**Hand-over after the visit to the hair-care chain**

They want a mains hair straightener for home users in the UK with long or thick hair. They plan on 100,000 a year. It is used daily on dry hair, often in a steamy bathroom, and packed away warm.

What they asked for:

- Contact with the hair over at least 95 mm along the arm and 24 mm in the direction of pull, evenly pressed for thick and thin tresses. No hair may be drawn into the handle.
- At least five settings from 120 to 220 °C, the hottest ready within 75 s.
- If forgotten, it stops heating within 70 minutes. One failed part must not let it overheat.
- It opens by itself, at least 30 mm at the front of the heated faces.
- Closing the faces flat takes no more than 8 N, with the hand 70 mm from the hinge.
- Control keys work at 1 to 3 N.
- It locks shut for packing. One finger frees it with at most 15 N, and a knock must not.
- The cord never winds up, however often the tool is turned, and survives a 60 N pull.
- It hangs by its cord end from a 6 mm hook.
- Locked, the body up to the cord guard fits their sleeve, 320 x 42 x 42 mm inside.
- At most 420 g with cord and plug.

Given: 220 to 240 V, 50 Hz, and their cord set: 1.8 m, two cores of 0.75 mm² without earth, 6.2 mm across, with a BS 1363 plug and 3 A fuse. It must pass EN 60335-1 and EN 60335-2-23.

The designer's answer:

## What the brief comes down to

The 8 N at 70 mm allows 560 N·mm at the hinge for everything that resists closing. The hottest setting sets the materials near the plates. A cord without earth means double or reinforced insulation throughout.

## Reaching the hair evenly

**1. Two long arms, hinged near the cord.** The plates are 110 x 29.5 mm, centred 176 mm ahead of the pivot. Their front edges are 231 mm from it, so an 8° opening, with the 1 mm gap left when locked, gives 33 mm. Handle, hinge and tail bring the body to 288.5 mm.

**2. Floating plates.** Plates fixed to the arms are parallel at one hair thickness only: 2 mm more hair at their middle leaves 110 x 2/176 = 1.25 mm of wedge. So each plate, heater and carrier form a cartridge on two silicone pads, 20 mm apart. At rest each leans 1°, so the front edges meet first; squeezing rocks each by about 1.5° until the faces lie flat.

**3. A hump behind the lower plate.** It keeps hair out of the handle. When locked, its peak stands 2.8 mm short of a recess in the upper cover, as a last stop when a hard grip sinks the plates on their pads.

## Getting hot quickly, and no hotter

**4. Self-limiting PTC heaters.** One plate weighs about 13.5 g, so heating it by 200 K takes 13.5 x 0.9 x 200 = 2.4 kJ. In 75 s that alone needs 32 W, before any loss. A plain resistance element with enough power in hand would go on climbing if its switch failed shut. Each PTC heater draws 120 W cold and 32.5 W running, and limits itself at 250 °C.

**5. Thin insulation.** Three 0.025 mm polyimide wraps separate each heater from its plate. Over 70 x 14 mm at 32.5 W they cost about 17 K, perhaps 22 K. The 220 °C setting therefore needs an element at up to 242 °C, which is why I take the 250 °C grade.

**6. A PPS carrier with 40% glass.** It holds the heater, and a stainless wave spring presses heater and sensors onto the plate. The plate is an aluminium 6063 channel whose lips slide over the carrier's flanges, so no screw reaches the hot face. A 0.5 mm silicone sheet shields each shell.

**7. Control.** A board in the upper handle reads three keys and a thermistor, lights six lamps and switches both heaters through a solid-state relay. Its firmware is to stop heating 60 minutes after the last key press. A 250 °C thermal fuse sits on each plate. The key strip's arms add a little to the switches' 1.6 N. Of the board's parts, only the switches are in the model yet.

## Opening, closing and locking on one pin

**8. A coil spring 16.5 mm ahead of the pivot.** A torsion spring round the pin has no room: the inner ears stand about 9.6 mm apart, and the lock sweeps 8.5 mm of that. The coil has 0.8 mm wire, 8 mm outside and 12 active coils, so its rate is 70,000 x 0.8⁴/(8 x 7.2³ x 12) = 0.8 N/mm. From 35 mm free it gives 12.8 N locked and 11 N open. Eight coils of 1 mm wire, with 30 N locked, would bring closing flat to 9 to 10 N and the lock to as much as 27 N. The soft coil has less to spare for lifting: at the stop it turns the upper arm with 11 x 15.8 = 174 N·mm, and the arm's weight, about 1.1 N some 125 mm ahead of the pivot, takes about 140 N·mm of that.

**9. A push-through lock on the pivot.** An acetal bolt slides 2.5 mm along the pin and puts two lugs under posts of the upper arm. A hook between the handles, 70 mm out, would carry only 211/70 = 3 N, but it would lie where the palm closes. At the pivot the lugs carry 211/9.2 = 23 N, and I pay for that in friction. Each button stands flush with its ring or 2.5 mm below it, so a flat knock cannot push it.

**10. A 3.96 mm brass pin in ears reamed to 4 mm.** The ears' spans let the tip stray (0.04/21 + 0.04/15.8) x 248 = 1.1 mm sideways, which the wide plates tolerate.

## A cord that turns without end

**11. Slip contacts.** Wires led through a plain swivel would still twist. Instead a centre pin carries the live and a band round it the neutral, and a bronze leaf wipes each with about 1.5 N. The pin runs in the same socket that holds the leaves, so play in the tail hardly reaches the contacts.

**12. The pull bypasses the contacts.** It runs through the moulded boot and the rotor's flange to a wall of the tail cover. That wall bears on half a ring of 13.5 mm²: 60/13.5 = 4.4 MPa.

## Making 100,000 a year

- **Shells, covers and nose inserts:** injection moulded; shells and covers in flame-retardant PA6 with 30% glass, nose inserts in PPS. They need draft, even walls and cored bosses. Side cores form the ears' openings; the pivot holes are reamed after painting.
- **Carriers, keys, window and bolt:** injection moulded; the carriers' and bolt's fingers and the keys' arms must bend only a little.
- **Plates:** extruded, sawn and ceramic coated, so one constant section.
- **Wave springs and contact leaves:** stamped and bent from strip.
- **Heat shields:** cut on a steel-rule die. **Coil spring:** wound with closed ends. **Board:** etched, reflowed and lacquered, with its switches and lead pads masked.
- **Pads and bungs:** compression moulded silicone; the pads' heads must strip from the tool.
- **Rings, buttons and collar:** moulded ABS, copper plated and lacquered.
- **Pivot and centre pins:** cold headed brass. **Band:** sawn brass tube.
- **Socket, rotor and boot:** moulded over their inserts.
- **Bought:** heaters, thermistor, fuses, switches, sleeves, screws and the cord set.

## Order of assembly

1. Lay heater and sensors in each carrier; slide on the plate, then the wave spring; button in the pads.
2. Lay shield and cartridge in the lower shell; fit nose insert and cover.
3. Fit the contact socket, lock bolt and collar, then the cord with its moulded rotor and boot.
4. Screw down the tail cover and press bungs over its screws.
5. Build the upper arm likewise, with window, keys and board under its cover; solder both arms' leads to the board and lacquer all its joints before it is screwed down, as they face the shell.
6. Seat the coil spring, join the arms, and fit pin and screw.
7. Clip on the rings, snap in the buttons, and test insulation and temperature.

## Check against the brief

| Target | Verdict |
|---|---|
| Contact 95 x 24 mm | Met: 110 mm, and 26.7 mm flat between the rounded edges |
| Even pressure; hair kept out | To be tested |
| Five settings, 120 to 220 °C | Six lamps planned, their settings need firmware; the top one has about 8 K in hand at the heater: to be tested |
| Hot in 75 s | About 58 s estimated; to be tested |
| Stops within 70 minutes | Needs firmware, set to 60 minutes; to be tested |
| Safe after one failure | Self-limiting heaters and two fuses; but a relay stuck shut keeps the plates too cool for the fuses to open: to be tested, and a second cut-off added if that isn't safe |
| Opens 30 mm | 33 mm at the stop; that the spring lifts the arm so far is to be tested |
| Closes flat at 8 N | Not shown: 5 to 6 N, of which the spring takes 13 x 16.6/70 = 3.1 N and rocking the pads the rest, but upside down the upper arm's weight adds 140/70 = 2 N. The pads must be measured, and softened if it passes 8 N |
| Keys 1 to 3 N | Met: about 2 N |
| Lock freed with 15 N | Up to 14 N estimated: 23 N on two faces at 0.15 to 0.2 friction is 7 to 9 N, plus up to 5 N for the click; to be tested. With the arms squeezed, about 5 N; upside down, up to 20 N: missed |
| Knock does not free it | To be tested |
| Endless swivel | Met: no stop, and no wires to twist |
| 60 N cord pull | 4.4 MPa at the wall; to be tested |
| 6 mm hook | Met: the eye passes 8 mm |
| Sleeve 320 x 42 x 42 mm | Met: 288.5 x 38 x 37.6 mm |
| 420 g | 380 g reckoned; to be weighed with the board's parts |
| EN 60335 | To be tested |
| Daily use, packed warm | Not shown: wear of hinge and contacts, and the shells' heat in the sleeve, to be tested |

Opening, closing and the lock all hang on the soft coil spring. Before release, samples must show that it lifts the upper arm to its stop, against friction and the four leads across the hinge, that the lock's friction and click together stay within 15 N, and that a knock doesn't free a lock with so little friction to hold it. If not, the lugs must move out and the pads be softer, to allow a stiffer spring.

Other weak spots stay open:

- The carrier may reach 220 to 240 °C beside the heater, so its PPS grade and the pads' silicone must be proven there.
- Both cold heaters draw 240/230 = 1.04 A, or 1.09 A from a 240 V supply, close to the relay's 1.2 A. Unless that rating holds in the warm handle, a larger one is needed.
- The thermistor reads about 6 K under the plate's middle, so the firmware is to add 6 K.
- Held upside down by the lower arm alone, the lock also bears the upper arm's weight, 140/9.2 = 15 N more at the lugs, and may need 20 N until the hand closes round both arms. Lugs beyond 14 mm from the pivot would bring that under 15 N.
- Prying the locked arms apart with about 24 N at the tip starts to dent the bolt's lugs; moving them out raises that too.
- Only the wave spring's grip and the heat paste hold the lower fuse sideways. It needs a filler on each side.
- Tolerances will leave some windows slightly loose or tight.
- A greased lock button may pull out at about 5 N, though its ring keeps fingers from gripping it. It needs a steeper barb.

The gravest bars release: nothing is sealed, so steam can reach the mains board, and on bare tracks that risks shock and fire. So the soldered board is lacquered, all but its switches. These need a skin under the keys, which isn't in the model yet. Before release the whole tool's insulation must also be tested after damp storage.

design.py (build123d, millimetres) builds the pieces and their assembly, and ends with product, the parts list, where each made piece names the folder of its shop programs. Its other words: bodies: what moves as one, the first standing still; joins: how the copies of a body hold; joints: a tree, each at 0 in the pose drawn; after: joints that move first; holds_by: the pair that keeps a setting, or hand, or load; lifted: off the floor for this move; stops: copies that meet at the end of a range; followers: pushed along until they touch; springs: their two ends; cables: drawn only; order: each copy with the way it comes from, and how far; show: about six seconds of the product at work; stands: false if it is held, hung or bolted down; bends: pressed aside as the other moves; limbs: a latch, tab or flap that bends as part of its piece; yearly: how many are made in a year; spec: the ratings, loads, sizes and flows of such a product; turn: leaves its place by turning. Part 1 of 2:

FILE: design.py
"""Mains hair straightener, 230 V 65 W, with floating plates, a push-through hinge lock and a swivel cord."""
from functools import cache
from math import acos, asin, cos, degrees, radians, sin, sqrt, tan

from build123d import *


# Arm pieces are drawn about the pivot: x toward the cord, z from the plane between the arms toward the crown.
PIVOT_HEIGHT = 19
OPENING = 8
WALL, SIDE_WALL, TUCK, DRAFT, ROOF = 2, 2.5, 2, 1, 20
# x, half width, height of the crease, height of the crown, fullness (0 is round)
ARM = [(-220, 18.8, 5.2, 15.7, 1), (-206, 18.8, 5.35, 16.15, 1), (-188, 18.8, 5.55, 16.7, 1), (-168, 18.8, 5.8, 17.25, 1), (-149, 18.8, 6, 17.7, 1),
       (-131, 18.8, 6.3, 18.1, 1), (-117, 18.6, 6.9, 18.4, 1), (-104, 17.8, 7.8, 18.6, 1), (-90, 16.8, 8.8, 18.8, 1),
       (-76, 16.2, 9.3, 18.9, 1), (-58, 15.9, 9.4, 19, 1), (-38, 15.7, 9.4, 18.8, 1), (-20, 15.4, 9.2, 18.4, 1),
       (-6, 15.2, 8.7, 18, 1), (5, 14.9, 8.1, 17.6, 1)]
TAIL_AXIS, TAIL_D, TAIL_END = 6.5, 19.5, 35.5
TAIL = [(13, 14.1, 7.7, 17.2, 0.8), (22, 12.2, 7.3, 16.8, 0.45), (29, 10.6, 7, 16.5, 0.15),
        (TAIL_END, TAIL_D / 2, 6.8, TAIL_AXIS + TAIL_D / 2, 0)]
TAIL_TOP = TAIL_D / 2 - TAIL_AXIS
NOSE, HEEL = (-28.2, 4.8, 5), (13.3, 7.6, 2.5)  # length, crease at the tip, squareness from above
RIM = 4.2
NOSE_RIM = [(-249, 4.7), (-243, 3.2), (-236, 2.6)]
ARM_RIM = [(-229, 2.6), (-226, 3.6), (-125, 5), (-121, RIM), (0, RIM)]
HEEL_RIM = [(8, 3.6), (10.5, 3.6), (19, 7.7)]
SEAM = [(0, 7.3), (TAIL_END, TAIL_AXIS), (45, TAIL_AXIS)]

# Tapping screws 2.2 and their bosses
PILOT, SCREW_HOLE, HEAD_ROOM, BOSS_D, SCREW_L, TAIL_SCREW_L = 1.65, 2.4, 4.6, 5, 6, 9.5
NOSE_SCREW, COVER_SCREW, SCREW_SEAT, SEAT_T = -238.7, -112.5, 4.7, 1.5
NOSE_PILOT = SCREW_SEAT + SCREW_L + 0.55
TAIL_SCREWS, TAIL_SEAT, HEAD_H = [(13.6, -8.5), (13.6, 8.5)], -3, 1.85
SHROUD_D, SHROUD_H = 4.4, 1.5  # the tail's bosses reach into its cover: they locate it, and shroud the screws from the contacts
BUNG_D, BUNG_LEAD, BUNG_TURN = HEAD_ROOM + 0.4, 0.4, 8  # flush bungs hide the tail's screws
BUNG_TOP = [(-3, 3.8), (0, 2.7), (3, 0.7)]  # the tail cover's shoulder, above the screw's head

# Plate cartridge, drawn about the middle of the plate's face
PLATE_L, PLATE_W, PLATE_T, PLATE_H, LIP_W = 110, 29.5, 1.2, 4.1, 3.2
PLATE_X, PLATE_GAP, PLATE_LEAN = -176, 1.45, 1
SQUEEZE = degrees(asin(2 * PLATE_GAP / -PLATE_X))  # the arm's turn past the lock, until the plates lie flat
ROCK, SINK = PLATE_LEAN + SQUEEZE / 2, 1
HEATER_L, HEATER_W, HEATER_T = 70, 14, 3
CARRIER_FACE, FLANGE_TOP, CARRIER_IN, CARRIER_BACK = PLATE_T + 0.3, PLATE_H - PLATE_T, 6.3, 7.8
CARRIER_W, CARRIER_END, CAP_L, FINGER_L, BARB, END_PLAY = 17.4, 57.2, 3, 15, 0.7, 0.4
TAB_END, TAB_Z, TAB_T, TAB_Y, TAB_W = 61, 4, 1.5, 6.7, 3.6
GUIDE_X, GUIDE_W, GUIDE_PLAY = 59.6, 4.5, 0.25
SENSOR_L, SENSOR_X, BAY_W, LEAD_X = 18, 45.8, 12.2, 54
FUSE_W, FUSE_Y, NTC_W, NTC_Y = 7, -2.2, 4, 3.7
PADS, PAD_D, PAD_H, PAD_NECK, PEG_D, PEG_L, PAD_GRIP = [(-10, 0), (10, 0)], 4.5, 3.7, 3, 3, 1.7, 0.5
SHIELD_L, SHIELD_W, SHIELD_T, SHIELD_R, SHIELD_Z = 92, 18.5, 0.5, 3, CARRIER_BACK + PAD_H
BOW_X, BOW_T, BOW_W, BOW_R, BOW_FLAT, BOW_HOLE, BOW_ANGLE, BOW_FREE = 12, 0.25, 9, 3, 5, 2, 8.8, 4
BOW_RISE, BOW_SAG = CARRIER_IN - PLATE_T - HEATER_T - BOW_T, (BOW_R + BOW_T / 2) * (1 - cos(radians(BOW_ANGLE)))
BOW_LEGS = [BOW_FLAT / 2, *[(BOW_RISE - arcs * BOW_SAG) / sin(radians(BOW_ANGLE)) for arcs in (2, 2, 1)]]
BOW_BENDS = [BOW_ANGLE, -2 * BOW_ANGLE, 2 * BOW_ANGLE]

# Inner covers: the height of the face at each of the arm's rows that they span
COVER_ROWS, COVER_FRONT, COVER_END, COVER_T, COVER_LIP, FIT = ARM[5:14], -118, -9.2, 1.6, 6.5, 0.15
UPPER_FACE = [3, 2.9, 2.4, 1.5, 1.1, 1.5, 2.5, 3, 3]
LOWER_FACE = [3, 2.9, 2.5, 2.3, 2.3, 2.4, 2.6, 2.8, 2.8]
LEDGES, LEDGE_Y = (-98, -65, -28), 12
HUMP_FRONT, HUMP_PEAK, HUMP_END, HUMP_AXIS, HUMP_R, HUMP_STOP = -110, -107.4, -93.5, 3.6, 5, 4.2
SPRING_X, SPRING_SEAT, SPRING_D, SPRING_WIRE, SPRING_FREE, SPRING_COILS = -16.5, 9.5, 8, 0.8, 35, 12
CUP_D, CUP_DEPTH, CUP_END, WELL_FLOOR, WELL_RIM = 12, 4.5, -7.5, 8, 1

# Controls
WINDOW_X, WINDOW_L, WINDOW_W, FRAME_Z, FLANGE_Z = -92, 28, 18, 14.2, 13
LEDS = [(WINDOW_X + 4 * (k - 2.5), 0) for k in range(6)]
KEYS = [(-53 + 12.5 * k, 0) for k in (-1, 0, 1)]
KEY_D, KEY_TOP, SCOOP_R = 7, 18.1, 21
BOARD_FRONT, BOARD_END, BOARD_W, BOARD_T, BOARD_Z = -108.5, -23.5, 25.4, 1.6, 7.6
NOTCH_R, NOTCH_Y, RELAY_ROOM = 1.6, LEDGE_Y + 1.2, 12.6
BOARD_SCREWS, BOARD_TOP = [(-73.5, 0), (-32, 0)], BOARD_Z + BOARD_T
SWITCH_H, SWITCH_TRAVEL, KEY_PLAY = 4.3, 0.25, 0.3
KEY_Z, KEY_ARM_T, RAIL_Y, RAIL_W = BOARD_TOP + SWITCH_H + KEY_PLAY, 0.8, 8.4, 2
RAIL_PEGS = [((a[0] + b[0]) / 2, RAIL_Y) for a, b in zip(KEYS, KEYS[1:])]
WIRE_PADS = {"live": (-26, 3), "neutral": (-26, -5.5), "lower heat": (-26, 8.6), "lower return": (-26, -8.6),
             "upper heat": (-106, 9.5), "upper return": (-106, -9.5), "sensor feed": (-106, 3.5), "sensor": (-106, -3.5)}

# Hinge and lock
RING_D, RING_H, RING_SEAT, UPPER_SEAT = 17, 5.5, 17.6, 18
BUTTON_D, BUTTON_T, BUTTON_RIDGES = 12, 1.3, 8
OUTER_EAR, INNER_EAR = (7.5, 0.5, 8.2, 10.5), (4.1, 4.5, 4.9, 7.8)  # radius, flare, from y, to y
EAR_FACE, RING_BORE = OUTER_EAR[3], BUTTON_D + 0.4
LEG_W, LEG_T, LEG_ROOT, LEG_CATCH = 3, 0.9, 3.8, OUTER_EAR[2] - EAR_FACE - 0.4  # the barbs clear the ear's draft, its paint and their own plating
PIN_D, PIN_PLAY, PIN_HEAD_D, PIN_HEAD_H, PIN_THREAD, PIN_SCREW_L, PIN_BORE_L = 4, 0.04, 5.5, 1.2, 2.5, 5, 7.5  # the ears are reamed to PIN_D
PIN_KEY, PIN_KEY_DEPTH = 2, 1.5
LOCK_TRAVEL, RUN = 2.5, 0.3
STUB_W, STUB_ROOM = 2.6, 0.7  # reliefs in ring and collar for the gate stubs of button and tail cover
BUTTON_H, SHOULDER = RING_H - LOCK_TRAVEL, EAR_FACE + LOCK_TRAVEL / 2  # neither button ever stands above its ring
PRONG_W, PRONG_IN, PRONG_OUT, PRONG_BARB, CATCH_Y, WEB_Y = 3, 4.4, 5.65, 0.35, 1.9, 0.5
PRONG_SEAT, PRONG_TIP, LEDGE_WEB_Y = PRONG_OUT - 0.1, 5.1, 1.1
EAR_SLOTS, SWING_SLOT = [(PRONG_W + 0.5, 2.1, z) for z in (-5.2, 5.2)], [(5.2, 2.4, 5.1)]  # width, height and place of the prongs' ways
BOLT_W, BOLT_R, BOLT_TOP, LUG_H, POST_X, POST_END, POST_T, POSTS = 6, 4, 6.9, 2, 7.4, 11, 2, (-LOCK_TRAVEL, LOCK_TRAVEL)
LUG_X = POST_X - 0.3
LUGS, POST_ROOM = [y + LOCK_TRAVEL / 2 for y in POSTS], 2 * POSTS[1] + POST_T + 1
HEEL_RIB, STOP_Z = 14.5, 2.9
FINGER_X, DETENT_L, DETENT_T, DETENT_X, DETENT_W, DETENT, RIB_T = 3.4, 14.5, 1, 5.7, 3.9, 0.85, 1.4

# Swivel, drawn about the tail's axis
SPIGOT_D, SPIGOT_END, COLLAR_L, COLLAR_LIP, COLLAR_END_D = 14.2, 38.7, 5, 1, 17
ROTOR_D, GROOVE_D, ROTOR_NOSE, ROTOR_FLANGE, ROTOR_END, STUB_END = 11, 9, 27.8, 32, 42.5, 46.5
BAND_D, BAND_T, BAND_FRONT, BAND_L, SCARF = 7, 0.5, 29, 11, 60  # the length is on the axis of the slanted end
CENTRE_D, CENTRE_TIP, CENTRE_END, BARREL_BORE, BARREL_L = 2.5, 22.9, 50, 1.4, 3.5
LEAF_T, LEAF_W, LEAF_R, LEAF_HOLE, LEAF_HOLE_X, LEAF_FREE = 0.25, 3, 0.5, 1.5, 1.05, 4.5
LEAF_LEGS, LEAF_BENDS = (4.1, 7.5, 1), (6, -40)
LEAF_REACH = LEAF_T / 2 + LEAF_LEGS[1] * sin(radians(LEAF_BENDS[0]))
PIN_LEAF, BAND_LEAF, TAG_L, SOCKET_T, SOCKET_H, SOCKET_EAR_T = 12.7, 18.5, 2, 1.6, 5.6, 1.5
BEARING_X, BEARING_D, SOCKET_SIDES, SOCKET_RAIL = 25.9, CENTRE_D + 0.2, (-4.8, 2.8), 1.25
LEAF_PLACES = [Pos(PIN_LEAF, -CENTRE_D / 2 - LEAF_REACH) * Rot(-90, 0, 0), Pos(BAND_LEAF, BAND_D / 2 + LEAF_REACH) * Rot(90, 0, 0)]
BOOT_START, BOOT_KNEE, BOOT_ANGLE, BOOT_R, BOOT_L = 40, 55, 48, 13, 43.3
BOOT_SIZES = (14, 12.1, 10.9, 9.9)  # across the neck, the knee, the first slot and the tip
SLOT_FIRST, SLOT_PITCH, SLOT_COUNT, SLOT_W, SPINE, LOOP_T = 15.5, 2.85, 10, 1.6, 2, 3
LOOP = [(48, -5.5, 0.3), (86.9, -7, 5.4), (65.4, 12, 1)]  # x, z and radius of the corners
LOOP_EYE = [(60.6, -3.8, 1.7), (80.6, -4.3, 3), (68.8, 5.7, 1.3)]
BOOT_BEND = BOOT_R * tan(radians(BOOT_ANGLE / 2))
CORD_D, CORD_OUT, CORD_TURN, CORE_D = 6.2, 5, 33, 2.3
CORD_R, PLUG_NECK = 25, 35
WIRE_D = 1.1  # all leads are 0.25 mm2 in three layers of PFA: reinforced insulation, 260 C
SLEEVE_X, SLEEVE_Y, SLEEVE_BORE, SLEEVE_T, SLEEVE_L = -7.1, 2.5, 2.5, 0.3, 8

CARTRIDGE = Pos(PLATE_X, 0, PLATE_GAP) * Rot(0, -PLATE_LEAN, 0)
CUT = Mode.SUBTRACT


def grown(size, root, tip, draft=DRAFT):
    """The size at the root of a drafted feature that has this size at its tip."""
    return size + 2 * abs(tip - root) * tan(radians(draft))


def drafted(outline, places, root, tip, mode, draft):
    """Extrudes an outline along z from root to tip, with draft, at each place."""
    feature = extrude(outline, abs(tip - root), taper=draft, mode=Mode.PRIVATE)
    add([Plane((x, y, root), (1, 0, 0), (0, 0, tip - root)) * feature for x, y in places], mode=mode)


def post(places, d, root, tip, mode=Mode.ADD, draft=DRAFT):
    """Round bosses or holes along z, d across at the tip."""
    with BuildSketch() as outline:
        Circle(grown(d, root, tip, draft) / 2)
    drafted(outline.sketch, places, root, tip, mode, draft)


def block(x0, x1, width, root, tip, mode=Mode.ADD, ys=(0,), r=0, draft=DRAFT):
    """Ribs, pads or pockets along z, with these sizes at the tip."""
    with BuildSketch() as outline:
        Rectangle(grown(x1 - x0, root, tip, draft), grown(width, root, tip, draft))
        if r:
            fillet(outline.vertices(), grown(2 * r, root, tip, draft) / 2)
    drafted(outline.sketch, [((x0 + x1) / 2, y) for y in ys], root, tip, mode, draft)


def turned(profile, axis=Axis.X, mode=Mode.ADD, arc=360):
    """A profile of (along, radius) points, revolved about x or z."""
    with BuildSketch(Plane.XY if axis == Axis.X else Plane.ZX) as sketch:
        with BuildLine():
            Polyline(*profile, close=True)
        make_face()
    return revolve(sketch.sketch, axis, arc, mode=mode)


def bore(d, x0, x1, mode=CUT):
    """A cylinder along x."""
    return turned([(x0, 0), (x0, d / 2), (x1, d / 2), (x1, 0)], mode=mode)


def section(x, half, crease, crown, full, keel, tuck):
    """An arm's outline across x: a dome from crease to crown, and flanks that tuck in toward the keel."""
    high, side = crown - crease, 0.63 + 0.27 * full
    dome = [(half, crease), (half - 0.03 * abs(high), crease + side * high), ((0.52 + 0.18 * full) * half, crease + (1.6 - side / 2) * high)]
    flank = [(half - tuck, keel), (half - min(0.3 * tuck, tuck / 2), (crease + keel) / 2), (half, crease)]
    right, left = (lambda ps: [(x, y, z) for y, z in ps]), (lambda ps: [(x, -y, z) for y, z in ps[::-1]])
    return Wire([Edge.make_bezier(*right(dome), *left(dome)), Edge.make_bezier(*left(flank)),
                 Edge.make_line((x, tuck - half, keel), (x, half - tuck, keel)), Edge.make_bezier(*right(flank))])


def closed(row, length, tip, square):
    """Rows that round off the end of an arm."""
    x, half, crease, crown, full = row
    turns = [radians(12 * k) for k in range(8)]
    return [(x + length * sin(a), half * sqrt(1 - sin(a) ** square), (z := crease + (tip - crease) * sin(a)), z + (crown - crease) * cos(a), full) for a in turns]


@cache
def body(name, walls=0):
    """The outside of the upper arm, lower arm or tail cover; or a room so many walls further in, whose drafted sides run out past the rim."""
    rows = {"upper": ARM, "lower": ARM + TAIL, "tail": [(x, half, -z, TAIL_TOP, full) for x, half, z, _, full in ARM[-2:] + TAIL]}[name]
    rows = [(x - walls * WALL * (x == TAIL_END), half - walls * SIDE_WALL, z, crown - walls * WALL, full) for x, half, z, crown, full in rows]
    nose, heel = closed(rows[0], NOSE[0] + walls * WALL, *NOSE[1:]), closed(rows[-1], HEEL[0] - walls * WALL, *HEEL[1:])
    runs = {"upper": [rows, nose, heel], "lower": [rows, nose], "tail": [rows]}[name]
    keel = -12 if walls or name == "tail" else 1.5
    tuck = lambda half, crease: (keel - crease) * tan(radians(DRAFT)) if walls else TUCK * half / ARM[0][1]
    first, *ends = [Solid.make_loft([section(*row, keel, tuck(*row[1:3])) for row in run]) for run in runs]
    return first.fuse(*ends) if ends else first


def cover_body(faces, wall=0):
    """A cover's crowned face and the lip that enters the shell."""
    return Solid.make_loft([section(x, half - SIDE_WALL - FIT - wall, RIM + wall, face + wall, 1, COVER_LIP + wall, -0.1 if wall else 0.1)
                            for (x, half, *_), face in zip(COVER_ROWS, faces)])


def below_rim(rear, lift=0):
    """All that lies on the open side of a shell's rim."""
    with BuildSketch(Plane.XZ.shift_origin((0, 0, lift))) as side:
        with BuildLine():
            ThreePointArc(*NOSE_RIM)
            Polyline(NOSE_RIM[-1], *ARM_RIM, *rear, (rear[-1][0], -ROOF), (NOSE_RIM[0][0], -ROOF), NOSE_RIM[0])
        make_face()
    return extrude(side.sketch, ROOF, both=True, mode=Mode.PRIVATE)


def across(d, y0, y1, mode=CUT):
    """A cylinder on the pivot's axis, from y0 to y1 on both sides."""
    with BuildSketch(Plane.XZ.offset(y0), Plane.XZ.reverse().offset(y0)) as sketch:
        Circle(d / 2)
    return extrude(sketch.sketch, y1 - y0, mode=mode)


def prong_slots(slots, reach, mode=CUT):
    """Ways through the ears for the lock buttons' prongs."""
    with BuildSketch(Plane.XZ) as side:
        for width, height, z in slots:
            with Locations((0, z)):
                RectangleRounded(width, height, 0.3)
    return extrude(side.sketch, reach, both=True, mode=mode)


def ears(r, flare, y0, y1, hole, slots):
    """A pair of hinge ears."""
    with BuildPart() as pair:
        with BuildSketch(Plane.XZ):
            Circle(r)
            Polygon((-r, 0), (r, 0), (r + flare, ROOF), (-r - flare, ROOF), align=None)
            Circle(hole / 2, mode=CUT)
        extrude(amount=ROOF, both=True)
        block(-ROOF, ROOF, y1 - y0, ROOF, -r - 0.5, Mode.INTERSECT, ys=(-(y0 + y1) / 2, (y0 + y1) / 2))
        prong_slots(slots, ROOF)
    return pair.part


@cache
def arm_bosses():
    """What both shells have inside: screw bosses, ledges for the cover, seats for the shield and the pads, and guides for the carrier."""
    with BuildPart() as bosses:
        post([(NOSE_SCREW, 0)], BOSS_D, ROOF, SCREW_SEAT + SEAT_T)
        for x, seat, end in (COVER_SCREW, SCREW_SEAT, 15), (SPRING_X, SPRING_SEAT, 16.7):
            post([(x, 0)], BOSS_D, ROOF, seat + SEAT_T)
            post([(x, 0)], PILOT, seat, end, CUT, draft=0.6)
        for x in LEDGES:
            block(x - 0.6, x + 0.6, 6, ROOF, COVER_LIP, ys=(-LEDGE_Y - 3, LEDGE_Y + 3))
        with BuildPart(mode=Mode.PRIVATE) as seats:
            post(PADS, PEG_D - 0.1, ROOF, SHIELD_Z - PEG_L + 0.5, draft=0.6)
            post(PADS, PEG_D - PAD_GRIP - 0.3, SHIELD_Z - PEG_L + 0.5, SHIELD_Z - PEG_L, draft=30)  # lead-in
            y = TAB_Y + TAB_W / 2 + GUIDE_PLAY + GUIDE_W / 2
            for x, tip in (-GUIDE_X, TAB_Z + 0.3), (GUIDE_X, TAB_Z - 1):  # the tabs run between these, so the plate can't reach the rim
                block(x - 0.6, x + 0.6, GUIDE_W, ROOF, tip, ys=(-y, y), draft=0.6)
            block(4 - SHIELD_L / 2, SHIELD_L / 2 - 4, 1.1, ROOF, SHIELD_Z + SHIELD_T)
            for x in (4 - SHIELD_L / 2, PADS[0][0], PADS[1][0], SHIELD_L / 2 - 4):
                block(x - 0.5, x + 0.5, 2 * ROOF, ROOF, SHIELD_Z + SHIELD_T)
        add(CARTRIDGE * seats.part)
    return bosses.part


def scoops():
    """The hollows in the crown in which the keys lie."""
    with BuildSketch(Plane.XZ) as side:
        with Locations(*[(x, KEY_TOP + SCOOP_R) for x, _ in KEYS]):
            Circle(SCOOP_R)
    return extrude(side.sketch, ROOF, both=True, mode=Mode.PRIVATE)

def make_upper_shell(hole=PIN_D):
    with BuildPart() as shell:
        add(body("upper"))
        add(below_rim(HEEL_RIM), mode=CUT)
        add(body("upper", 1), mode=CUT)
        across(UPPER_SEAT, EAR_FACE, ROOF)
        with BuildPart():
            add(arm_bosses())
            add(ears(*INNER_EAR, hole, SWING_SLOT))
            block(POST_X, POST_END, POST_T, ROOF, 0, ys=POSTS, draft=0.6)  # these stand on the lock bolt's lugs
            block(POST_X + 1.2, POST_END - 1.2, POST_ROOM + 2 * WALL, ROOF, TAIL_TOP + 1.8, draft=0.6)
            block(POST_X + 1.1, POST_END - 1.1, POST_ROOM - 1.2, ROOF, 1.8, draft=0.6)  # a web ties them
            with BuildPart():  # opening stops, whose feet land flat on the tail cover
                block(POST_END - 0.5, HEEL_RIB, POST_T - 0.4, ROOF, 0, ys=POSTS, draft=0.6)
                split(bisect_by=Plane.XY.rotated((0, -OPENING, 0)).offset(STOP_Z))
            block(WINDOW_X - WINDOW_L / 2 - 1.5, WINDOW_X + WINDOW_L / 2 + 2.5, WINDOW_W + 3.5, ROOF, FRAME_Z, r=2)
            post(BOARD_SCREWS, BOSS_D, ROOF, BOARD_TOP)
            post(BOARD_SCREWS, PILOT, BOARD_TOP, 16, CUT, draft=0.6)
            post(RAIL_PEGS, 3.6, ROOF, KEY_Z + KEY_ARM_T)
            post(RAIL_PEGS, 1.8, KEY_Z + KEY_ARM_T, KEY_Z - 2)
            add(body("upper", 0.5), mode=Mode.INTERSECT)
        post([(NOSE_SCREW, 0)], PILOT, SCREW_SEAT, NOSE_PILOT, CUT, draft=0.6)  # this pilot runs on into the wall
        add(scoops(), mode=CUT)
        post(KEYS, KEY_D + 1, KEY_Z, ROOF, CUT)
        block(WINDOW_X - WINDOW_L / 2 - FIT, WINDOW_X + WINDOW_L / 2 + FIT, WINDOW_W + 2 * FIT, FLANGE_Z, ROOF, CUT, r=2 + FIT)
    return shell.part


def leg_notches(mode=CUT):
    """Notches in the outer ears for the legs of the hinge rings."""
    with BuildSketch(Plane.XZ) as side:
        with GridLocations(RING_BORE + 1.5, 0, 2, 1):
            Rectangle(2, LEG_W + RUN)
    return extrude(side.sketch, EAR_FACE + 1, both=True, mode=mode)

def make_lower_shell(hole=PIN_D):
    axis = Pos(Z=TAIL_AXIS)
    with BuildPart() as shell:
        add(body("lower"))
        add(body("lower", 1), mode=CUT)
        add(below_rim(SEAM), mode=CUT)
        add(axis * bore(SPIGOT_D, TAIL_END, SPIGOT_END, Mode.PRIVATE))  # carries the collar, and is the rotor's bearing
        with BuildPart():
            block(BEARING_X + 0.2, BEARING_X + SOCKET_T - 0.2, ROOF + 2, ROOF, TAIL_AXIS + LEAF_W / 2 + 0.4)  # a cradle for the socket's bearing
            block(BEARING_X - 1, ROTOR_NOSE + 1, SOCKET_SIDES[1] - SOCKET_SIDES[0], TAIL_AXIS, TAIL_AXIS + SOCKET_H / 2, CUT, ys=(sum(SOCKET_SIDES) / 2,))
            add(arm_bosses())
            add(ears(*OUTER_EAR, hole, EAR_SLOTS))
            block(DETENT_X - DETENT + 0.1, POST_END - 1.6, RIB_T - 0.2, ROOF, BOLT_R, r=0.55, draft=0.6)  # carries the bolt; its edge is the detent
            block(POST_X + 1, POST_END - 1.2, POST_ROOM, ROOF, BOLT_R, draft=0.6)  # these take the lugs' load
            block(LUG_X, POST_END + 0.6, POST_T - 0.2, ROOF, BOLT_R, ys=POSTS, draft=0.6)
            block(POST_END + 0.25, POST_END + 1.15, POST_ROOM - 0.6, ROOF, LUG_H + 0.5, draft=0.6)  # screens the bolt from the live tag
            post(TAIL_SCREWS, SHROUD_D + 1.6, ROOF, TAIL_AXIS + SOCKET_EAR_T / 2)
            block(TAIL_SCREWS[0][0] - 2, TAIL_SCREWS[0][0] + 2, 4, ROOF, TAIL_AXIS + SOCKET_EAR_T / 2, ys=[1.4 * y for _, y in TAIL_SCREWS])  # webs to the walls
            post(TAIL_SCREWS, SHROUD_D - 0.1, TAIL_AXIS + SOCKET_EAR_T / 2, TAIL_AXIS - SOCKET_EAR_T / 2 - SHROUD_H)
            post(TAIL_SCREWS, PILOT, 0, TAIL_SCREW_L - TAIL_SEAT + 0.6, CUT, draft=0.6)
            add(body("lower", 0.5), mode=Mode.INTERSECT)
        post([(NOSE_SCREW, 0)], PILOT, SCREW_SEAT, NOSE_PILOT, CUT, draft=0.6)  # this pilot runs on into the wall
        across(RING_SEAT, EAR_FACE, ROOF)
        leg_notches()
        add(axis * bore(ROTOR_D + RUN, ROTOR_FLANGE, SPIGOT_END + 1, Mode.PRIVATE), mode=CUT)
    return shell.part


def screw_seat(places, face, seat, back):
    """A sunk seat for a screw's head, and the hole for its shank."""
    post(places, HEAD_ROOM, face, seat, CUT)
    post(places, SCREW_HOLE, seat, back, CUT, draft=0)


def make_nose_insert():  # closes the nose and holds the carrier's front tabs
    rear, inside = PLATE_X - PLATE_L / 2 - CAP_L - 0.6, PLATE_GAP + TAB_Z - TAB_END * sin(radians(PLATE_LEAN))
    with BuildPart() as insert:
        block(NOSE_RIM[0][0], rear, 2 * ROOF, 0, inside, draft=0)
        block(NOSE_RIM[0][0], NOSE_SCREW - 2.8, 2 * ROOF, 0, inside + 1.1, draft=0)
        post([(NOSE_SCREW, 0)], BOSS_D + 2, RIM, SCREW_SEAT + SEAT_T)
        add(body("upper", 1.08), mode=Mode.INTERSECT)
        add(below_rim(HEEL_RIM), mode=CUT)
        screw_seat([(NOSE_SCREW, 0)], 0, SCREW_SEAT, ROOF)
    return insert.part


def cover_plate(faces):
    """What both covers share: the face, the front screw's seat and the stops for the carrier's rear tabs."""
    with BuildPart() as cover:
        add(cover_body(faces))
        add(cover_body(faces, COVER_T), mode=CUT)
        block(COVER_FRONT - 1, PLATE_X + TAB_END + 1, 2 * TAB_Y + TAB_W + 1, RIM, PLATE_GAP + TAB_Z - TAB_END * sin(radians(SQUEEZE / 2)))
        post([(COVER_SCREW, 0)], BOSS_D + 2, RIM - 0.5, SCREW_SEAT + SEAT_T)
        block(COVER_FRONT, COVER_END, 2 * ROOF, 0, ROOF, Mode.INTERSECT, draft=0)
    return cover.part


def make_upper_cover():
    with BuildPart() as cover:
        add(cover_plate(UPPER_FACE))
        block(HUMP_PEAK - 3, HUMP_PEAK + 12, 11, RIM - 1, HUMP_STOP + COVER_T, r=2)
        block(HUMP_PEAK - 1.5, HUMP_PEAK + 10.5, 8, 0, HUMP_STOP, CUT, r=2)  # the hump lands here
        post([(HUMP_PEAK + 4, 0)], 3, HUMP_STOP + 1, BOARD_Z)  # props the board
        block(SPRING_X, CUP_END, CUP_D - 0.4, RIM, -CUP_DEPTH)
        for tip in (-CUP_DEPTH, SPRING_SEAT + SEAT_T):
            post([(SPRING_X, 0)], grown(CUP_D - 0.3, RIM, -CUP_DEPTH) - grown(0, RIM, tip), RIM, tip)
        block(SPRING_X + CUP_D / 2 + 0.2, 0, CUP_D - 3.4, -CUP_DEPTH - 1, COVER_LIP, CUT)  # the wires cross between the cheeks
        post([(SPRING_X, 0)], SPRING_D + 0.6, -CUP_DEPTH, SPRING_SEAT, CUT)
        post([(SPRING_X, 0)], SCREW_HOLE, SPRING_SEAT, ROOF, CUT, draft=0)
        screw_seat([(COVER_SCREW, 0)], 0, SCREW_SEAT, ROOF)
    return cover.part


def hump(wall, mode):
    """The hair guard behind the lower plate, or its hollow."""
    front, peak, end = (HUMP_FRONT + wall, -1.2), (HUMP_PEAK + wall / 2, wall - HUMP_R), (HUMP_END - 2.5 * wall, -1.2)
    with BuildSketch(Plane.XY.offset(HUMP_AXIS)) as side:
        with BuildLine():
            Polyline(end, (end[0], 0), (front[0], 0), front, peak)
            TangentArc(peak, end, tangent=(1, 0))
        make_face()
        fillet(side.vertices().sort_by(Axis.Y)[0], 0.8)
    revolve(side.sketch, Axis((0, 0, HUMP_AXIS), (1, 0, 0)), 360 if wall else 180, mode=mode)


def make_lower_cover():
    front = SPRING_X - CUP_D / 2 - 1
    with BuildPart() as cover:
        add(cover_plate(LOWER_FACE))
        hump(0, Mode.ADD)
        hump(COVER_T, CUT)
        block(front - 1.2, 0, CUP_D + 3.4, RIM - 0.5, WELL_RIM, r=6, draft=30)
        block(front - 1.4, 0, CUP_D + 3.8, RIM - 0.5, WELL_FLOOR + SEAT_T, r=6)
        post([(SPRING_X, 0)], CUP_D - 0.5, WELL_FLOOR, SPRING_SEAT + SEAT_T)
        block(front, 5, CUP_D + 1, 0, WELL_FLOOR, CUT, r=5)  # the upper cup swings in here
        block(COVER_END, ROOF, 2 * ROOF, 0, ROOF, CUT, draft=0)
        post([(SPRING_X, 0)], SPRING_D + 0.6, WELL_FLOOR - 1, SPRING_SEAT, CUT)
        post([(SPRING_X, 0)], SCREW_HOLE, SPRING_SEAT, ROOF, CUT, draft=0)
        screw_seat([(COVER_SCREW, 0)], 0, SCREW_SEAT, ROOF)
    return cover.part


def make_tail_cover():
    axis = Pos(Z=-TAIL_AXIS)
    with BuildPart() as cover:
        add(body("tail"))
        add(body("tail", 1), mode=CUT)
        with BuildPart():
            block(BEARING_X + 0.2, BEARING_X + SOCKET_T - 0.2, ROOF + 2, ROOF, SOCKET_H / 2 - TAIL_AXIS)  # holds the socket in its cradle
            block(POST_END + 1.4, HEEL_RIB + 0.7, 2 * TAIL_SCREWS[1][1], ROOF / 2, SOCKET_H / 2 - TAIL_AXIS + RUN)  # backs the opening stop
            post(TAIL_SCREWS, BOSS_D + 1.8, ROOF / 2, SOCKET_EAR_T / 2 - TAIL_AXIS)
            add(body("tail", 0.5), mode=Mode.INTERSECT)
        add(Rot(180, 0, 0) * below_rim(SEAM), mode=Mode.INTERSECT)
        block(-ROOF, RING_SEAT / 4, 2 * ROOF, -ROOF, ROOF, CUT, draft=0)
        across(RING_SEAT, 0, ROOF)
        block(0, POST_END + 1, POST_ROOM, ROOF / 2, -1, CUT)
        block(0, HEEL_RIB + 1.2, POST_ROOM, ROOF / 2, STOP_Z, CUT)
        screw_seat(TAIL_SCREWS, ROOF / 2, TAIL_SEAT, -ROOF)
        post(TAIL_SCREWS, SHROUD_D + 0.1, -TAIL_AXIS, SOCKET_EAR_T / 2 + SHROUD_H - TAIL_AXIS, CUT)
        add(axis * bore(ROTOR_D + RUN, ROTOR_FLANGE, TAIL_END - WALL, Mode.PRIVATE), mode=CUT)
        add(axis * bore(GROOVE_D + RUN, ROTOR_FLANGE, SPIGOT_END, Mode.PRIVATE), mode=CUT)  # this wall lies in the rotor's groove
    return cover.part


def make_screw_bung():
    """A soft bung, pressed down onto a tail screw's head; its top lies flush in the tail cover."""
    with BuildPart() as bung:
        with BuildSketch(Plane.YZ):
            with BuildLine():
                ThreePointArc(*BUNG_TOP)
                Polyline(BUNG_TOP[-1], (BUNG_TOP[-1][0], 0), (BUNG_TOP[0][0], 0), BUNG_TOP[0])
            make_face()
        extrude(amount=BUNG_D, both=True)
        post([(0, 0)], BUNG_D, 0, ROOF, Mode.INTERSECT, draft=0)
        chamfer(bung.edges().group_by(Axis.Z)[0], BUNG_LEAD)
    return bung.part


def plate_section():
    with BuildSketch(Plane.YZ) as profile:
        with Locations((0, PLATE_H / 2)):
            RectangleRounded(PLATE_W, PLATE_H, 1.4)
            RectangleRounded(PLATE_W - 2 * PLATE_T, PLATE_H - 2 * PLATE_T, 0.4, mode=CUT)
        with Locations((0, PLATE_H)):
            Rectangle(PLATE_W - 2 * LIP_W, PLATE_H, mode=CUT)
        fillet([v for v in profile.vertices() if abs(v.X) < PLATE_W / 2 - LIP_W + 0.1], 0.4)
    return profile.sketch


def make_plate():
    with BuildPart() as plate:
        extrude(plate_section(), PLATE_L / 2, both=True)
    return plate.part


def make_carrier():
    end, edge, pocket = PLATE_L / 2, PLATE_W / 2 - PLATE_T - 0.2, HEATER_L / 2 + 0.2
    with BuildPart() as carrier:
        with BuildSketch(Plane.XY.offset(CARRIER_FACE)):  # flanges; their barbed fingers catch the plate's end
            with BuildLine():
                Polyline((-end, 0), (-end, edge), (end + END_PLAY, edge), (end + END_PLAY, edge + 0.2 + BARB), (CARRIER_END, edge - 0.5), (CARRIER_END, edge - 1.4),
                         (CARRIER_END - FINGER_L, edge - 1.4), (CARRIER_END - FINGER_L, edge - 2.8), (CARRIER_END - 0.2, edge - 2.8), (CARRIER_END - 0.2, 0))
                mirror(about=Plane.XZ)
            make_face()
        extrude(amount=FLANGE_TOP - CARRIER_FACE)
        block(-end - 1.4, CARRIER_END - 0.2, CARRIER_W, FLANGE_TOP, CARRIER_BACK, r=1)
        with BuildSketch(Plane.XZ):  # the front cap leads the hair onto the plate
            Polygon((-end, 0.6), (-end, TAB_Z), (-end - CAP_L, TAB_Z), (-end - CAP_L, 1.8), (-end - CAP_L + 1.2, 0.8), align=None)
        extrude(amount=edge + 0.7, both=True)
        block(-TAB_END, TAB_END, TAB_W, TAB_Z, TAB_Z + TAB_T, ys=(-TAB_Y, TAB_Y))
        for x0, x1, width in ((-end + 0.3, -pocket - 1.2, HEATER_W + 0.6), (-pocket, pocket, HEATER_W + 0.6),
                              (-pocket - 2, 0, BOW_W + 0.4), (0, CARRIER_END - 1.7, BAY_W)):  # core-out, heater's pocket, spring's way, sensors' bay
            block(x0, x1, width, CARRIER_FACE, CARRIER_IN, CUT, r=0.4)
        block(-pocket, pocket - 2, 0.8, CARRIER_IN, CARRIER_IN - 1.2, ys=(-BOW_W / 2 - 0.6, BOW_W / 2 + 0.6))  # the spring's guides
        block(-end - 2, -end + 1, BOW_W + 0.4, ROOF / 2, TAB_Z, CUT)  # the spring goes in here, after the plate
        block(LEAD_X - 2.3, LEAD_X - 1.2, BOW_W, CARRIER_IN, CARRIER_IN - 0.9)  # and stops here
        block(LEAD_X - 1.2, LEAD_X + 1.3, BAY_W - 0.4, ROOF / 2, PLATE_H, CUT, r=0.8)  # the leads' way out
        post(PADS, PAD_NECK, CARRIER_BACK, CARRIER_IN, CUT, draft=0)
    return carrier.part


def bent_strip(start, legs, bends, radius, t, width):
    """A strip along x from start: straight legs with bends between them, positive toward +z."""
    with BuildPart() as strip:
        with BuildSketch(Plane.XZ):
            with BuildLine() as line:
                edge = Line(start, (start[0] + legs[0], start[1]))
                for angle, leg in zip(bends, legs[1:]):
                    edge = JernArc(edge @ 1, edge % 1, radius + t / 2, angle)
                    edge = Line(edge @ 1, edge @ 1 + (edge % 1) * leg)
            trace(line.line, t)
        extrude(amount=width / 2, both=True)
    return strip.part


def make_heater_spring():
    """A wave: two of its troughs press the heater on the plate, the third the fuse and the thermistor."""
    with BuildPart() as spring:
        add(bent_strip((0, BOW_T / 2), BOW_LEGS, BOW_BENDS, BOW_R, BOW_T, BOW_W))
        mirror(about=Plane.YZ)
        Hole(BOW_HOLE / 2)
    return spring.part


def make_float_pad():
    """A soft tube, stretched over the shell's peg; its head is buttoned through the carrier."""
    r, hole, neck, head = PAD_D / 2, (PEG_D - PAD_GRIP) / 2, PAD_NECK / 2, CARRIER_IN - CARRIER_BACK
    floor = PAD_H - PEG_L - SINK - 0.3
    with BuildPart() as pad:
        turned([(head - 0.8, 0), (head - 0.8, neck - 0.3), (head - 0.25, neck + 0.5), (head, neck + 0.5), (head, neck), (0, neck), (0, r),
                (PAD_H, r), (PAD_H, hole), (floor, hole), (floor, 0)], Axis.Z)
    return pad.part


def make_heat_shield():
    with BuildPart() as shield:
        with BuildSketch():
            RectangleRounded(SHIELD_L, SHIELD_W, SHIELD_R)
            with Locations(*PADS):
                Circle((PEG_D + RUN) / 2, mode=CUT)
        extrude(amount=SHIELD_T)
    return shield.part


def make_window():
    x0, x1 = WINDOW_X - WINDOW_L / 2, WINDOW_X + WINDOW_L / 2
    with BuildPart() as window:
        block(x0, x1, WINDOW_W, FLANGE_Z, ROOF, r=2)
        add(body("upper"), mode=Mode.INTERSECT)
        block(x0 + 3, x1 - 3, WINDOW_W + 3, FLANGE_Z, FRAME_Z)
        block(x0 + 1.4, x1 - 1.4, WINDOW_W - 2.8, FLANGE_Z, 16.5, CUT, r=0.6)
        block(WINDOW_X - RELAY_ROOM / 2, WINDOW_X + RELAY_ROOM / 2, 2 * ROOF, 0, FRAME_Z, CUT)  # clears the board's relay, either way round
        post(LEDS, 2, 16.5, BOARD_TOP + 1.5)  # light pipes
        for x in (x0, x1 - 1.1):
            block(x, x + 1.1, 3, FLANGE_Z, BOARD_TOP)  # legs that stand on the board
    return window.part


def make_key_strip():
    top = KEY_Z + KEY_ARM_T
    with BuildPart() as strip:
        block(KEYS[0][0] - 1.5, KEYS[2][0] + 1.5, RAIL_W, top, top - 1.6, ys=(RAIL_Y,), r=0.5)
        for x, _ in KEYS:
            block(x - 0.7, x + 0.7, RAIL_Y, top, KEY_Z, ys=(RAIL_Y / 2,))  # the springy arms
        post(KEYS, KEY_D, KEY_Z, KEY_TOP)
        fillet(strip.edges().group_by(Axis.Z)[-1], 0.5)
        post(KEYS, KEY_D - 2.4, KEY_Z, KEY_TOP - 1.4, CUT)
        post(KEYS, 2, KEY_TOP - 1.4, KEY_Z)  # stems over the switches
        post(RAIL_PEGS, 4.1, top, BOARD_TOP)  # feet that stand on the board
        post(RAIL_PEGS, 2, top, BOARD_TOP, CUT, draft=0)
    return strip.part


def make_control_board():
    with BuildPart() as board:
        with BuildSketch():
            with Locations(((BOARD_FRONT + BOARD_END) / 2, 0)):
                Rectangle(BOARD_END - BOARD_FRONT, BOARD_W)
            with Locations(*BOARD_SCREWS):
                Circle(SCREW_HOLE / 2, mode=CUT)
            with Locations(*[(x, y) for x in LEDGES for y in (-NOTCH_Y, NOTCH_Y)]):  # the shell's ledges locate it
                Circle(NOTCH_R, mode=CUT)
        extrude(amount=BOARD_T)
    return board.part


def make_opening_spring():
    with BuildPart() as spring:
        with BuildSketch():
            Circle(SPRING_D / 2)
            Circle(SPRING_D / 2 - SPRING_WIRE, mode=CUT)
        extrude(amount=2 * SPRING_SEAT)
    return spring.part


PIN_R = (PIN_D - PIN_PLAY) / 2
PIN_PROFILE = [(-EAR_FACE, 0), (-EAR_FACE, PIN_R - 0.25), (0.6 - EAR_FACE, PIN_R), (EAR_FACE, PIN_R), (EAR_FACE, PIN_HEAD_D / 2),
               (EAR_FACE + PIN_HEAD_H - 0.3, PIN_HEAD_D / 2), (EAR_FACE + PIN_HEAD_H, PIN_HEAD_D / 2 - 0.3), (EAR_FACE + PIN_HEAD_H, 0)]

def make_pivot_pin():
    """It stands still in the outer ears; its length keeps the screw from pinching the hinge. A key in its head holds it while the screw is turned."""
    with BuildPart() as pin:
        turned(PIN_PROFILE, Axis.Z)
        post([(0, 0)], PIN_THREAD, -EAR_FACE, PIN_SCREW_L + 1 - EAR_FACE, CUT, draft=0)
        post([(0, 0)], PIN_THREAD - 0.45, -EAR_FACE, PIN_BORE_L - EAR_FACE, CUT, draft=0)
        with BuildSketch(Plane.XY.offset(EAR_FACE + PIN_HEAD_H)):
            RegularPolygon(PIN_KEY / 2, 6, major_radius=False)
        extrude(amount=-PIN_KEY_DEPTH, mode=CUT)
    return pin.part

def make_lock_bolt():
    """It slides, greased, on the pivot pin, and so carries none of the hinge's load."""
    wall = PRONG_W / 2 + 1.2
    with BuildPart() as bolt:
        with BuildSketch(Plane.XZ):
            Circle(BOLT_R)
            Polygon((0, -BOLT_R), (POST_END, -BOLT_R), (POST_END, -LUG_H), (0, -LUG_H), align=None)
            Rectangle(2 * wall, BOLT_TOP, align=(Align.CENTER, Align.MIN))  # the prongs bear here
            Rectangle(PRONG_W, BOLT_TOP, align=(Align.CENTER, Align.MAX))
            with Locations((FINGER_X, -LUG_H)):
                Rectangle(DETENT_T, DETENT_L - LUG_H, align=(Align.CENTER, Align.MAX))  # the detent finger
            Circle((PIN_D + RUN) / 2, mode=CUT)
        extrude(amount=BOLT_W / 2, both=True)
        for side, web in (1, WEB_Y), (-1, LEDGE_WEB_Y):  # the prongs' seats; the lower leave ledges for the plain prongs
            block(-PRONG_W / 2 - 0.1, PRONG_W / 2 + 0.1, BOLT_W, side * (PRONG_IN - 0.5), side * PRONG_SEAT, CUT, ys=(-BOLT_W / 2 - web, BOLT_W / 2 + web), draft=0)
        block(-PRONG_W / 2 - 0.1, PRONG_W / 2 + 0.1, 2 * CATCH_Y, PRONG_SEAT, BOLT_TOP, CUT, draft=0)  # the barbs catch in here
        with BuildSketch(Plane.YZ.offset(LUG_X)):  # two lugs, each with a lead-in
            with Locations(*[(y - POST_T / 2, 0) for y in LUGS]):
                Polygon((0, -BOLT_R), (POST_T, -BOLT_R), (POST_T, 0), (0.3, 0), (0, -0.25), align=None)
        extrude(amount=POST_END - LUG_X)
        with BuildSketch(Plane.XY.offset(-DETENT_L)):
            Polygon((FINGER_X + DETENT_T / 2, -DETENT_W / 2), (DETENT_X, 0), (FINGER_X + DETENT_T / 2, DETENT_W / 2), align=None)
        extrude(amount=1.5)
    return bolt.part


def make_lock_button():
    """A cap with two prongs that push the bolt. The plain one lies on the bolt's ledge, and so holds the other's barb in its window;
    the barb leans 15 degrees, so pliers can draw it once the ring is off."""
    r, under, tip, catch, foot = BUTTON_D / 2, BUTTON_H - BUTTON_T, WEB_Y - SHOULDER, CATCH_Y - SHOULDER, LEDGE_WEB_Y - SHOULDER
    pitch = (r - 0.6) / BUTTON_RIDGES
    ridges = [(BUTTON_H - 0.07 * (k % 2), k * pitch / 2) for k in range(2 * BUTTON_RIDGES + 1)]
    with BuildPart() as button:
        with BuildSketch(Plane.YZ):
            Polygon((PRONG_IN, 0), (PRONG_IN + 0.12, tip), (PRONG_TIP, tip), (PRONG_OUT + PRONG_BARB, catch - 0.4), (PRONG_OUT + PRONG_BARB, catch - 0.2),
                    (PRONG_SEAT, catch - 0.08), (PRONG_OUT, 0), align=None)
            Polygon((-PRONG_OUT, 0), (-PRONG_SEAT, foot + 0.7), (-PRONG_TIP, foot), (-0.12 - PRONG_IN, foot), (-PRONG_IN, 0), align=None)
        extrude(amount=PRONG_W, both=True)
        block(0.12 - PRONG_W / 2, PRONG_W / 2 - 0.12, ROOF, 0, tip, Mode.INTERSECT, draft=0.6)
        turned([(under, 0), *ridges, (BUTTON_H, r - 0.3), (BUTTON_H - 0.3, r - 0.05), (0, r), (0, PRONG_IN - 0.05), (under, PRONG_IN - 0.1)], Axis.Z)
    return button.part


def make_hinge_ring():
    r = RING_BORE / 2
    with BuildPart() as ring:
        post([(0, 0)], RING_D - 0.1, 0, RING_H)
        fillet(ring.edges().group_by(Axis.Z)[-1], 1.2)
        block(-RING_D, RING_D, LEG_W + 2.2, 0, LEG_ROOT, CUT)
        block(-STUB_W / 2, STUB_W / 2, BUTTON_D + 2 * STUB_ROOM, 0, LEG_ROOT, CUT, r=0.4)  # the button's gate stub runs in here
        with BuildSketch(Plane.XZ):  # two legs whose barbs catch behind the ear
            Polygon((r - 0.65, LEG_ROOT), (r - 0.65, LEG_CATCH - 0.3), (r + 0.1, LEG_CATCH - 1.4), (r + LEG_T, LEG_CATCH - 1.4), (r + LEG_T + 0.15, LEG_ROOT), align=None)
            mirror(about=Plane.YZ)
        extrude(amount=LEG_W / 2, both=True)
        post([(0, 0)], RING_BORE, RING_H, LEG_CATCH, CUT, draft=0.6)
    return ring.part


def make_collar():
    """A trim ring whose lip is trapped between the spigot and the boot. Its front is relieved for the tail cover's gate stub."""
    r, lip, seat, rim = (SPIGOT_D + RUN) / 2, ROTOR_D / 2 + RUN, SPIGOT_END - TAIL_END + FIT, TAIL_D / 2 - 0.8
    with BuildPart() as collar:
        with BuildSketch(Plane.ZX):
            with BuildLine():
                Polyline((COLLAR_L, COLLAR_END_D / 2), (COLLAR_L, r + 0.1), (seat + COLLAR_LIP, r), (seat + COLLAR_LIP, lip), (seat, lip),
                         (seat, r), (STUB_ROOM + 0.5, r), (STUB_ROOM, r + 0.3), (STUB_ROOM, rim - 0.1), (0, rim), (0, TAIL_D / 2))
                TangentArc((0, TAIL_D / 2), (COLLAR_L, COLLAR_END_D / 2), tangent=(1, -0.08))
            make_face()
        revolve(axis=Axis.Z)
        fillet(collar.edges().group_by(Axis.Z)[-1].sort_by(SortBy.LENGTH)[-1], 0.7)
    return collar.part


CENTRE_PROFILE = [(CENTRE_TIP, 0), (CENTRE_TIP, CENTRE_D / 2 - 0.6), (CENTRE_TIP + 0.9, CENTRE_D / 2), (CENTRE_END, CENTRE_D / 2),
                  (CENTRE_END, BARREL_BORE / 2), (CENTRE_END - BARREL_L, BARREL_BORE / 2), (CENTRE_END - BARREL_L, 0)]


def make_centre_pin():
    """The live contact and the rotor's front journal. Its tail is a crimp barrel for the live core."""
    with BuildPart() as pin:
        turned(CENTRE_PROFILE)
    return pin.part


def make_contact_band():
    """A tube, cut on the slant: the neutral core is wrapped and soldered round the tongue that this leaves."""
    with BuildPart() as band:
        with BuildSketch(Plane.YZ.offset(BAND_FRONT)):
            Circle(BAND_D / 2)
            Circle(BAND_D / 2 - BAND_T, mode=CUT)
        extrude(amount=2 * BAND_L)
        split(bisect_by=Plane((BAND_FRONT + BAND_L, 0, 0), z_dir=(1, -tan(radians(SCARF)), 0)), keep=Keep.BOTTOM)
    return band.part


def rotor_outside():
    """The rotor with its contacts. Barrel and tongue stand out behind it, so the cord is wired in the open."""
    nose, r, groove, stub = BAND_D / 2, ROTOR_D / 2, GROOVE_D / 2, BAND_D / 2 - BAND_T
    x0, x1, key = TAIL_END - WALL - RUN / 2, TAIL_END + RUN / 2, ROTOR_END - 1.2
    with BuildPart() as rotor:
        turned([(ROTOR_NOSE, 0), (ROTOR_NOSE, nose - 0.7), (BAND_FRONT - 0.2, nose), (ROTOR_FLANGE, nose), (ROTOR_FLANGE, r), (x0, r), (x0, groove),
                (x1, groove), (x1, r), (BOOT_START, r), (BOOT_START, groove), (key, groove), (key, r - 0.1), (ROTOR_END, r - 0.1), (ROTOR_END, stub),
                (STUB_END, stub), (STUB_END, 0)])
        for side in (1, -1):  # flats, by which the boot turns it
            block(key - 0.5, ROTOR_END + 1, ROTOR_D, side * ROOF, side * (groove + 0.1), CUT)
    return rotor.part


def make_swivel_rotor():
    with BuildPart() as rotor:
        add(rotor_outside())
        add([make_centre_pin(), make_contact_band()], mode=CUT)
    return rotor.part


@cache
def make_contact_leaf():
    with BuildPart() as leaf:
        add(bent_strip((0, 0), LEAF_LEGS, LEAF_BENDS, LEAF_R, LEAF_T, LEAF_W))
        with Locations((LEAF_HOLE_X, 0)):
            Hole(LEAF_HOLE / 2)
    return leaf.part


def socket_block():
    """A frame round the live contact, whose rear wall is the pin's bearing; so the leaves see only that bearing's play."""
    front, rear, end, (outer, inner) = PIN_LEAF + TAG_L, BAND_LEAF + TAG_L, BEARING_X + SOCKET_T, SOCKET_SIDES
    with BuildPart() as socket:
        with BuildSketch():
            Polygon((front, outer), (end, outer), (end, inner), (rear + SOCKET_T, inner), (rear + SOCKET_T, 6), (rear, 6), (rear, inner), (front, inner), align=None)
            with Locations(((front + end) / 2, (outer + inner) / 2)):
                Rectangle(end - front - 2 * SOCKET_T, inner - outer - 2 * SOCKET_RAIL, mode=CUT)
        extrude(amount=SOCKET_H / 2, both=True, taper=DRAFT)
        with BuildSketch():  # two forks, clamped round the tail's bosses
            with Locations((front + SOCKET_T / 2, 0)):
                Rectangle(SOCKET_T - 0.4, 2 * TAIL_SCREWS[1][1])
            with Locations(*TAIL_SCREWS):
                Circle(SHROUD_D / 2 + 1.2)
                Circle(SHROUD_D / 2 + 0.05, mode=CUT)
            Rectangle(2 * end, 2 * TAIL_SCREWS[1][1] + 2, mode=Mode.INTERSECT)
        extrude(amount=SOCKET_EAR_T / 2, both=True)
        bore(BEARING_D, BEARING_X - 0.5, end + 0.5)
    return socket.part


def make_swivel_socket():
    with BuildPart() as socket:
        add(socket_block())
        add([place * make_contact_leaf() for place in LEAF_PLACES], mode=CUT)
    return socket.part


BOOT_LEG = Pos(X=BOOT_KNEE) * Rot(0, -BOOT_ANGLE, 0)


@cache
def make_mains_cord():
    """The cord's sheath, as far as it lies in the boot."""
    with BuildPart() as cord:
        with BuildSketch(Plane.YZ.offset(BOOT_BEND)) as sheath:
            Circle(CORD_D / 2)
        extrude(amount=BOOT_L + CORD_OUT - BOOT_BEND)
        revolve(sheath.sketch, Axis((BOOT_BEND, 0, BOOT_R), (0, 1, 0)), CORD_TURN)
    return BOOT_LEG * cord.part


def boot_inserts():
    """The wired rotor, whose barrel the live core fills, and the cord."""
    return [rotor_outside() + make_contact_band() + bore(CENTRE_D, CENTRE_TIP, CENTRE_END, Mode.PRIVATE), make_mains_cord()]


def make_cord_boot():
    bend, (neck, knee, waist, tip) = BOOT_BEND, [d / 2 for d in BOOT_SIZES]
    with BuildPart() as boot:
        turned([(bend, 0), (bend, knee), (SLOT_FIRST - 2, waist), (BOOT_L, tip), (BOOT_L, 0)])
        fillet(boot.edges().group_by(Axis.X)[-1], 0.8)
        with BuildSketch(mode=Mode.PRIVATE) as slot:
            SlotOverall(8, SLOT_W, rotation=90)
        slots = [(SLOT_FIRST + k * SLOT_PITCH, y) for k in range(SLOT_COUNT) for y in (-4 - SPINE / 2, 4 + SPINE / 2)]
        for side in (1, -1):
            drafted(slot.sketch, slots, side * knee, side * 0.6, CUT, DRAFT)  # a thin web stays on the parting plane
        add(BOOT_LEG * Rot(90, 0, 0) * boot.part, mode=Mode.REPLACE)
        turned([(BOOT_START, 0), (BOOT_START, ROTOR_D / 2), (BOOT_START + 0.3, neck), (BOOT_START + 2, neck), (BOOT_KNEE - bend, knee), (BOOT_KNEE - bend, 0)])
        with BuildSketch(Plane.YZ.offset(BOOT_KNEE - bend)):
            Circle(knee)
        revolve(axis=Axis((BOOT_KNEE - bend, 0, BOOT_R), (0, -1, 0)), revolution_arc=BOOT_ANGLE)
        with BuildSketch(Plane.XZ):  # the hanging loop
            for corners, mode in (LOOP, Mode.ADD), (LOOP_EYE, CUT):
                with BuildLine():
                    FilletPolyline(*[(x, z) for x, z, _ in corners], radius=[r for *_, r in corners], close=True)
                make_face(mode=mode)
        extrude(amount=LOOP_T / 2, both=True)
        add(boot_inserts(), mode=CUT)
    return boot.part


def make_heater():
    with BuildPart() as heater:
        block(-HEATER_L / 2, HEATER_L / 2, HEATER_W, 0, HEATER_T, r=0.5, draft=0)
    return heater.part


def make_sensor(width):
    """The thermistor or a thermal fuse in its wrap, which is folded shut in front and overlaps the leads' insulation by 8 behind."""
    with BuildPart() as sensor:
        block(-SENSOR_L / 2, SENSOR_L / 2, width, 0, HEATER_T, r=0.5, draft=0)
    return sensor.part


def make_wire_sleeve():
    with BuildPart() as sleeve:
        Cylinder(SLEEVE_BORE / 2 + SLEEVE_T, SLEEVE_L)
        Hole(SLEEVE_BORE / 2)
    return sleeve.part


def make_switch_body():
    with BuildPart() as switch:
        block(-3, 3, 6, 0, 3.5, draft=0)
        block(-4.5, 4.5, 0.7, 0, 0.3, ys=(-2.25, 2.25), draft=0)
        post([(0, 0)], 3.7, 3.5, 2.2, CUT, draft=0)
    return switch.part
